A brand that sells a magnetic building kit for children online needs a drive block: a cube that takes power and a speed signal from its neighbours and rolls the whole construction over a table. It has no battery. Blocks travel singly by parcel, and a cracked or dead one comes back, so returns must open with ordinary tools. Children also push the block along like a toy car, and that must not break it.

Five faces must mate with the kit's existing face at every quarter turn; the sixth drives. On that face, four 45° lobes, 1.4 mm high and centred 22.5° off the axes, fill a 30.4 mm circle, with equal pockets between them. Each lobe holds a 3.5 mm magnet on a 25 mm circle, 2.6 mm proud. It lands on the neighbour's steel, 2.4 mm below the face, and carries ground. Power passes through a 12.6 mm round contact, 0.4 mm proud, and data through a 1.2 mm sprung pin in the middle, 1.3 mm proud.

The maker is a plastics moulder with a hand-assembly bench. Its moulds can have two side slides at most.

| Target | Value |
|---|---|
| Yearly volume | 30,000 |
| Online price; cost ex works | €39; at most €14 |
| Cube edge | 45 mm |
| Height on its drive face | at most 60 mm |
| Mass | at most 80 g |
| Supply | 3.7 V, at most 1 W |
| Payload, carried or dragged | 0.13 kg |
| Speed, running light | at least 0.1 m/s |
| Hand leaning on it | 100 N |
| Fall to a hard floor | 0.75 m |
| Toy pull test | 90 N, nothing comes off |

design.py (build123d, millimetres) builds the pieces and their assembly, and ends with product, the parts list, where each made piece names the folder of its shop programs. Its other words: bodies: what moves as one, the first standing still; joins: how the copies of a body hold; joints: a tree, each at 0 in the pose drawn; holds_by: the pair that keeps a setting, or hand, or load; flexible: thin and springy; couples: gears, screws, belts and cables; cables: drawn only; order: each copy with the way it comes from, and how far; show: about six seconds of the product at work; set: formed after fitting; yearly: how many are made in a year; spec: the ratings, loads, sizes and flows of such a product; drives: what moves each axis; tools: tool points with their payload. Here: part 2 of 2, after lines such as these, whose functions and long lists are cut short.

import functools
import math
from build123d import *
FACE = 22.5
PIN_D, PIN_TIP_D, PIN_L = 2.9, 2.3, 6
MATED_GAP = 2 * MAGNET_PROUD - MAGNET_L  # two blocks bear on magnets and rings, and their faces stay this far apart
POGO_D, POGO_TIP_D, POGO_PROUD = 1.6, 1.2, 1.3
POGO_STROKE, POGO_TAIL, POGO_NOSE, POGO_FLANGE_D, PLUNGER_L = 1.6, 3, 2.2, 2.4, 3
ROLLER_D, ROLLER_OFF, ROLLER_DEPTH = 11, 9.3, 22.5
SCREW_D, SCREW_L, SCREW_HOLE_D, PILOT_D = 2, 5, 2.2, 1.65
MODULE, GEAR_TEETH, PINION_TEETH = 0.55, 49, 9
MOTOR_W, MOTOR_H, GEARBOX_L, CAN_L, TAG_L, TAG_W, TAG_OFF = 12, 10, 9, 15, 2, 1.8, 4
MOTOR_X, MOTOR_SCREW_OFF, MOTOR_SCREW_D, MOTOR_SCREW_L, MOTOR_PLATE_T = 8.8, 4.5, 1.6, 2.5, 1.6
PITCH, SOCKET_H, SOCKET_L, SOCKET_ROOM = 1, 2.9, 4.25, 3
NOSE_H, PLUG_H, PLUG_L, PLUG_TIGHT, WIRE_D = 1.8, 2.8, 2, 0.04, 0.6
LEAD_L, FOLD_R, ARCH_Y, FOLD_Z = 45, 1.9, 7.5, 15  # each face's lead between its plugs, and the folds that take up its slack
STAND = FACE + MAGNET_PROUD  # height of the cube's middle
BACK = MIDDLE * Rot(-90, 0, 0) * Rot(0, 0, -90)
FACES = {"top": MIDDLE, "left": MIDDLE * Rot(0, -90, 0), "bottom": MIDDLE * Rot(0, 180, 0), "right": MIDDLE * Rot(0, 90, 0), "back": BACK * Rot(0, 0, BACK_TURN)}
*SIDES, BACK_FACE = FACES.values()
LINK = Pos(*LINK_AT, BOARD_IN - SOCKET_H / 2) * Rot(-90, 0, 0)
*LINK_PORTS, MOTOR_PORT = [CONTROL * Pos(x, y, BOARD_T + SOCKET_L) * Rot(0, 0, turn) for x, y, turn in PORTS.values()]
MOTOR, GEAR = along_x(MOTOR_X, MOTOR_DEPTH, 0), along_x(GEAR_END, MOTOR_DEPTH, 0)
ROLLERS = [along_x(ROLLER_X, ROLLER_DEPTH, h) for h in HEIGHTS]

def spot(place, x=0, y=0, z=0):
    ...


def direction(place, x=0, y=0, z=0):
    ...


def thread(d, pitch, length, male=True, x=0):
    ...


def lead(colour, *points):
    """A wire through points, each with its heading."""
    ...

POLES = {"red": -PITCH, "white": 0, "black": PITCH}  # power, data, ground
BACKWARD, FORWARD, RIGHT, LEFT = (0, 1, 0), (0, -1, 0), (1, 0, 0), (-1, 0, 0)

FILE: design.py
def folded(colour, start, heading, across, legs, end):
    """A wire in the plane of heading and across. Each leg runs straight for a length, then bends a quarter turn to one side (1) or the other (-1)."""
    at, heading, across = Vector(start), Vector(heading), Vector(across)
    points = [(at, heading)]
    for length, side in legs:
        if length:
            at += heading * length
            points.append((at, heading))
        at += (heading + across * side) * FOLD_R
        heading, across = across * side, -heading * side
        points.append((at, heading))
    miss = Vector(end) - at
    aside = miss - heading * miss.dot(heading)  # it drifts over to its socket's lane in the first bends
    return lead(colour, *[(at + aside * min(k / 4, 1), heading) for k, (at, heading) in enumerate(points)], (end, heading))


def side_wire(face, port, colour):
    """Leaves the face's plug toward the back cap, runs inward, and comes back to the controller's plug through a loop."""
    start, end = (Vector(spot(place, POLES[colour], 0, PLUG_L)) for place in (face * LINK, port))
    inward = Vector(direction(face, z=-1))
    run = (end - start).dot(inward) + 2 * FOLD_R
    slack = (LEAD_L - 3 * math.pi * FOLD_R - run - (ARCH_Y - end.Y)) / 2
    step = (start.Y - ARCH_Y) / 2
    return folded(colour, start, BACKWARD, inward, ((0, 1), (run, 1), (slack + step, 1), (0, 1), (slack - step, -1), (0, -1)), end)


def back_wire(colour):
    """Lies in three folds, left of the top face's lead."""
    start, end = (Vector(spot(place, POLES[colour], 0, PLUG_L)) for place in (BACK_FACE * LINK, LINK_PORTS[-1]))
    first, last = STAND + FOLD_Z - start.Z, STAND + FOLD_Z - end.Z - FOLD_R
    slack = (LEAD_L - 3.5 * math.pi * FOLD_R - first - last - (start.Y - end.Y - 7 * FOLD_R)) / 2
    return folded(colour, start, (0, 0, 1), FORWARD, ((first, 1), (0, 1), (slack, -1), (0, -1), (slack, 1), (0, 1), (last, -1)), end)


def motor_wire(colour, up):
    """Runs from a terminal past the controller's left edge, at the end away from the gears."""
    x0, y0, z0 = spot(MOTOR, up * TAG_OFF, -TAG_W / 2, -GEARBOX_L - CAN_L - TAG_L / 2)
    x1, y1, z1 = spot(MOTOR_PORT, -up * PITCH / 2, 0, PLUG_L)
    r = (x1 - x0) / 2
    cross = [((x0, y0 + r + 0.6, STAND + TAG_OFF - r - 0.6), (0, 0, -1)), ((x0, y0 + r + 0.6, z1 + r + 0.6), (0, 0, -1))] if up > 0 else []
    return lead(colour, ((x0, y0, z0), BACKWARD), *cross, ((x0, y0 + 2 * r + 1.2, z1), BACKWARD), ((x0, y1 + 1, z1), BACKWARD),
                ((x0 + r, y1 + 1 + r, z1), RIGHT), ((x1, y1 + 1, z1), FORWARD), ((x1, y1, z1), FORWARD))


def put(*copies, way, travel=12):
    return {"put": list(copies), "from": list(way), "travel": travel}


def face_steps(k, name, place):
    out, inward = direction(place, z=1), direction(place, z=-1)
    insert = {"right": [put("Insert-1", way=FORWARD)], "left": [put("Insert-2", way=BACKWARD)]}.get(name, [])
    return [
        {"group": name + " board", "steps": [
            {"put": [f"Face board-{k}"]}, put(f"Ground ring-{k}", way=out), put(f"Power crown-{k}", way=out),
            put(f"Data pin barrel-{k}", f"Data pin plunger-{k}", way=out), put(f"Face socket-{k}", way=inward)]},
        {"group": name + " face", "steps": [
            {"put": [SHELLS[k]]}, put(*[f"Magnet-{4 * k - n}" for n in range(4)], way=out),  # they are laid in its mould, and it is moulded round them
            *insert, put(f"@{name} board", way=inward, travel=16),
            {"put": [f"Face plug-{k}"], "path": [direction(place, y=SOCKET_ROOM + 0.5), direction(place, z=-12)]}]}]


def side_step(name):
    """The side comes in square to its face, a pin's length behind its place, and is pressed onto the roller cap."""
    return {"put": [f"@{name} face"], "path": [[0, PIN_L + 0.5, 0], direction(FACES[name], z=15)]}


def roller_steps(k):
    return {"group": f"roller {k}", "steps": [
        {"put": [f"Roller core-{k}"]}, {"put": [f"Tread-{k}"], "in_place": "poured"},  # injection-moulded over the core
        put(f"Axle-{k}", way=RIGHT, travel=36), put(f"Pinion-{k}", way=RIGHT)]}


SHELLS = {1: "Side-1", 2: "Side-2", 3: "Side-3", 4: "Side-4", 5: "Back cap-1"}
ROLLER_JOINTS = {1: "upper roller", 2: "lower roller"}
PIN_JOINTS = {k: name + " data pin" for k, name in enumerate(FACES, 1)}
SHELL = {"material": "PC", "finish": "clear frosted plastic"}
POGO = {"bought": "spring-loaded contact pin 1.6 x 7.3, through-hole, 1.6 stroke, 0.6 N, 1 A", "material": "brass", "finish": "gold"}
N20 = {"bought": "micro metal gear motor N20, 6 V, 60 rpm, 0.4 A stall, D shaft 3 x 9", "material": "steel"}
FORMING = {"bought": "thread-forming screw for plastics 2 x 5, pan head 3.5, cross recess", "material": "steel", "finish": "nickel", "grams": 0.18,
           "threads": [thread(SCREW_D, -0.6, SCREW_L)]}
NYLON = {"material": "PA6", "finish": "white plastic", "grams": 0.05}

product = {
    "name": "Cubelets Drive block",
    "yearly": 30000,
    "pieces": {
        "Side": {"folder": "side", **SHELL, "set": True},
        "Back cap": {"folder": "back_cap", **SHELL, "set": True},
        "Roller cap": {"folder": "roller_cap", **SHELL},
        "Carrier": {"folder": "carrier", "material": "ABS", "finish": "black plastic"},
        "Roller core": {"folder": "roller_core", "material": "ABS", "finish": "black plastic"},
        "Tread": {"folder": "tread", "material": "TPE", "finish": "black rubber"},
        "Axle": {"folder": "axle", "material": "stainless steel 420", "finish": "stainless steel"},
        "Pinion": {"folder": "pinion", "material": "PA6", "finish": "white plastic"},
        "Drive gear": {"folder": "drive_gear", "material": "acetal (POM)", "finish": "white plastic"},
        "Clutch hub": {"folder": "clutch_hub", "material": "sintered steel", "finish": "steel"},
        "Ground ring": {"folder": "ground_ring", "material": "steel DC01", "finish": "nickel"},
        "Power crown": {"folder": "power_crown", "material": "phosphor bronze", "finish": "nickel", "flexible": True},
        "Face board": {"folder": "face_board", "material": "FR4", "finish": "white plastic"},
        "Controller board": {"folder": "controller_board", "material": "FR4", "finish": "white plastic"},
        "Magnet": {"bought": "neodymium magnet N35 for moulding in, 3.5 x 5, two grooves, nickel-plated", "material": "neodymium", "finish": "nickel", "grams": 0.3},
        "Data pin barrel": {**POGO, "grams": 0.07},
        "Data pin plunger": {**POGO, "grams": 0.02},
        "Gear motor": {**N20, "finish": "zinc steel", "grams": 8.5, "threads": [thread(MOTOR_SCREW_D, 0.35, MOTOR_PLATE_T, False, x) for x in (-MOTOR_SCREW_OFF, MOTOR_SCREW_OFF)]},
        "Motor shaft": {**N20, "finish": "steel", "grams": 1.3},
        "Insert": {"bought": "INSERT M2x4"},
        # Case and motor screws have a nylon locking patch on their threads
        "Case screw": {"bought": "ISO7045 M2x6", "finish": "zinc steel"},
        "Motor screw": {"bought": "ISO7045 M1.6x2.5"},
        "Carrier screw": FORMING,
        "Board screw": FORMING,
        "Face socket": {"bought": "socket JST SM03B-SRSS-TB, 3 poles, side entry, 1 A", **NYLON},
        "Link socket": {"bought": "socket JST BM03B-SRSS-TB, 3 poles, top entry, 1 A", **NYLON},
        "Motor socket": {"bought": "socket JST BM02B-SRSS-TB, 2 poles, top entry, 1 A", **NYLON},
        "Face plug": {"bought": "plug JST SHR-03V-S-B, 3 poles, 1 A", **NYLON},
        "Link plug": {"bought": "plug JST SHR-03V-S-B, 3 poles, 1 A", **NYLON},
        "Motor plug": {"bought": "plug JST SHR-02V-S-B, 2 poles, 1 A", **NYLON},
    },
    "bodies": {
        "block": ["Side-1"],
        "drive": ["Motor shaft-1", "Clutch hub-1", "Drive gear-1"],
        **{name: [f"Roller core-{k}", f"Tread-{k}", f"Axle-{k}", f"Pinion-{k}"] for k, name in ROLLER_JOINTS.items()},
        **{name: [f"Data pin plunger-{k}"] for k, name in PIN_JOINTS.items()},
    },
    "joins": [
        ["Insert-1", "Side-4", "press"], ["Insert-2", "Side-2", "press"],  # knurled and set in hot
        # Each cap has one screw, and three pins whose crush ribs hold about 55 N each; a blade in its notches levers it off
        *[["Roller cap-1", f"Side-{k}", "press"] for k in (1, 2, 3)],
        *[["Back cap-1", f"Side-{k}", "press"] for k in (1, 3, 4)],
        *[[shell, f"Face board-{k}", "stake"] for k, shell in SHELLS.items()],
        *[[f"{part}-{k}", f"Face board-{k}", "solder"] for k in SHELLS for part in ("Ground ring", "Power crown", "Data pin barrel", "Face socket")],
        *[[shell, f"Magnet-{4 * k - n}", "overmould"] for k, shell in SHELLS.items() for n in range(4)],
        *[[f"{end} plug-{k}", f"{end} socket-{k}", "press"] for k in SHELLS for end in ("Face", "Link")],
        *[[f"Link socket-{k}", "Controller board-1", "solder"] for k in SHELLS],
        ["Motor socket-1", "Controller board-1", "solder"], ["Motor plug-1", "Motor socket-1", "press"],
        ["Clutch hub-1", "Motor shaft-1", "glue"],  # the flat drives it; retaining compound keeps it on
        ["Drive gear-1", "Clutch hub-1", "snap"],
        *[[f"{part}-{k}", f"Axle-{k}", "press"] for k in ROLLER_JOINTS for part in ("Roller core", "Pinion")],
        *[[f"Tread-{k}", f"Roller core-{k}", "overmould"] for k in ROLLER_JOINTS],
    ],
    "joints": [
        {"name": "drive", "type": "hinge", "on": "block", "moves": "drive", "at": spot(MOTOR), "axis": RIGHT},
        *[{"name": name, "type": "hinge", "on": "block", "moves": name, "at": spot(place), "axis": RIGHT} for name, place in zip(ROLLER_JOINTS.values(), ROLLERS)],
        # A spring inside each data pin holds it out; a neighbour presses it in 1.2, and the crown 0.3 on arms that have no joint here
        *[{"name": name, "type": "slide", "on": "block", "moves": name, "at": spot(place, z=FACE), "axis": direction(place, z=-1), "range": [0, POGO_STROKE],
           "holds_by": [f"Data pin barrel-{k}", f"Data pin plunger-{k}"]} for (k, name), place in zip(PIN_JOINTS.items(), FACES.values())],
    ],
    "couples": [{"follows": name, "drive": "drive", "ratio": -GEAR_TEETH / PINION_TEETH, "between": [f"Pinion-{k}", "Drive gear-1"]} for k, name in ROLLER_JOINTS.items()],
    # The 6 V motor on 3.7 V: 37 rpm unloaded, so 200 rpm and 0.12 m/s at the treads. They push with 0.8 N rated and 2.8 N stalled;
    # a hand that pushes the block along slips the clutch at about 5 N.
    "drives": [{"joint": "drive", "by": ["Gear motor-1", "Motor shaft-1"], "rated": 0.028, "peak": 0.1, "speed": 220, "brake": False}],
    "tools": [{"on": "Back cap-1", "at": spot(BACK, z=FACE), "payload_kg": 0.13}],  # a battery and a sensor block, carried or dragged by any of the five faces
    # VBUS: 3.7 V, 1 A at most, from the battery block through any face's crown; it returns through magnets and rings.
    #   It reaches the controller by the red and black wires of the five face leads, and feeds the ATtiny1614 and the bridge.
    #   Faces that meet askew can put magnets on crowns and reverse it: a Schottky diode then cuts off the ATtiny, and the Zener diode trips the bridge's fuse.
    # Motor: 0.24 A stalled, from a bridge of four MOSFETs (4 A) by the motor lead. Each gate has a pin of its own; at rest all are off, and it coasts.
    #   The ATtiny reads its current on a 0.47 ohm shunt, and rests it for 10 s after 1 s above 0.15 A. A 0.5 A resettable fuse takes shorts,
    #   and a 5.1 V Zener diode what the motor generates when the block is pushed.
    # Status: a green LED on the controller, 3 mA from the ATtiny, shines through the shell's upper right edge.
    # Data: each face's pin, through its resistor and protection diode, by the white wire to an input of its own.
    # The switch is on the battery block; this block has no brake, encoder, sensor or stop button.
    "cables": [
        *[side_wire(face, port, colour) for face, port in zip(SIDES, LINK_PORTS) for colour in POLES],
        *[back_wire(colour) for colour in POLES],
        motor_wire("red", 1), motor_wire("black", -1),
    ],
    # The leads go into the bare controller, and into each face while that is still held beside the block.
    # The plugs come crimped on their leads, and the motor's lead is soldered to its terminals beforehand; only the plugs are listed
    "order": [
        *[step for k, (name, place) in enumerate(FACES.items(), 1) for step in face_steps(k, name, place)],
        *[roller_steps(k) for k in ROLLER_JOINTS],
        {"group": "controller", "steps": [{"put": ["Controller board-1"]}, put(*[f"Link socket-{k}" for k in SHELLS], "Motor socket-1", way=BACKWARD)]},
        {"group": "clutch", "steps": [{"put": ["Drive gear-1"]}, put("Clutch hub-1", way=RIGHT)]},
        {"group": "power train", "steps": [
            {"put": ["Carrier-1"]}, put("Gear motor-1", "Motor shaft-1", way=LEFT, travel=36), put("Motor screw-1", "Motor screw-2", way=RIGHT),
            put("@clutch", way=RIGHT), put("@controller", way=BACKWARD), put("Board screw-1", "Board screw-2", way=BACKWARD),
            put("Motor plug-1", *[f"Link plug-{k}" for k in SHELLS], way=BACKWARD)]},
        {"group": "roller face", "steps": [
            {"put": ["Roller cap-1"]}, put("@roller 1", way=BACKWARD, travel=20), put("@roller 2", way=BACKWARD, travel=20), put("@power train", way=BACKWARD, travel=20),
            put("Carrier screw-1", "Carrier screw-2", "Carrier screw-3", way=FORWARD)]},
        {"put": ["@roller face"]},
        side_step("right"),
        put("Case screw-1", way=FORWARD),
        *[side_step(name) for name in ("bottom", "left", "top")],
        put("@back face", way=BACKWARD, travel=15),
        put("Case screw-2", way=BACKWARD),
    ],
    "show": [
        {"move": {name: POGO_PROUD - MATED_GAP / 2 for name in PIN_JOINTS.values()}, "seconds": 0.6},
        {"light": True, "seconds": 0.4},
        {"move": {"drive": 120}, "seconds": 1.6},
        {"move": {"drive": 720}, "seconds": 3, "steady": True},
        {"move": {name: 0 for name in PIN_JOINTS.values()}, "seconds": 0.6},
    ],
    "spec": {
        "size": [2 * STAND, STAND + ROLLER_DEPTH + ROLLER_D / 2, 2 * STAND],
        "grams": 62,
        "volts": 3.7, "watts": 1,
        # A hand leans on the block with 100 N, as it stands on its rollers or on a face's magnets.
        "loads": [*[{"on": f"Tread-{k}", "newtons": 50, "way": BACKWARD} for k in ROLLER_JOINTS],
                  *[{"on": f"Magnet-{k}", "newtons": 25, "way": (0, 0, -1)} for k in range(1, 5)]],
    },
}
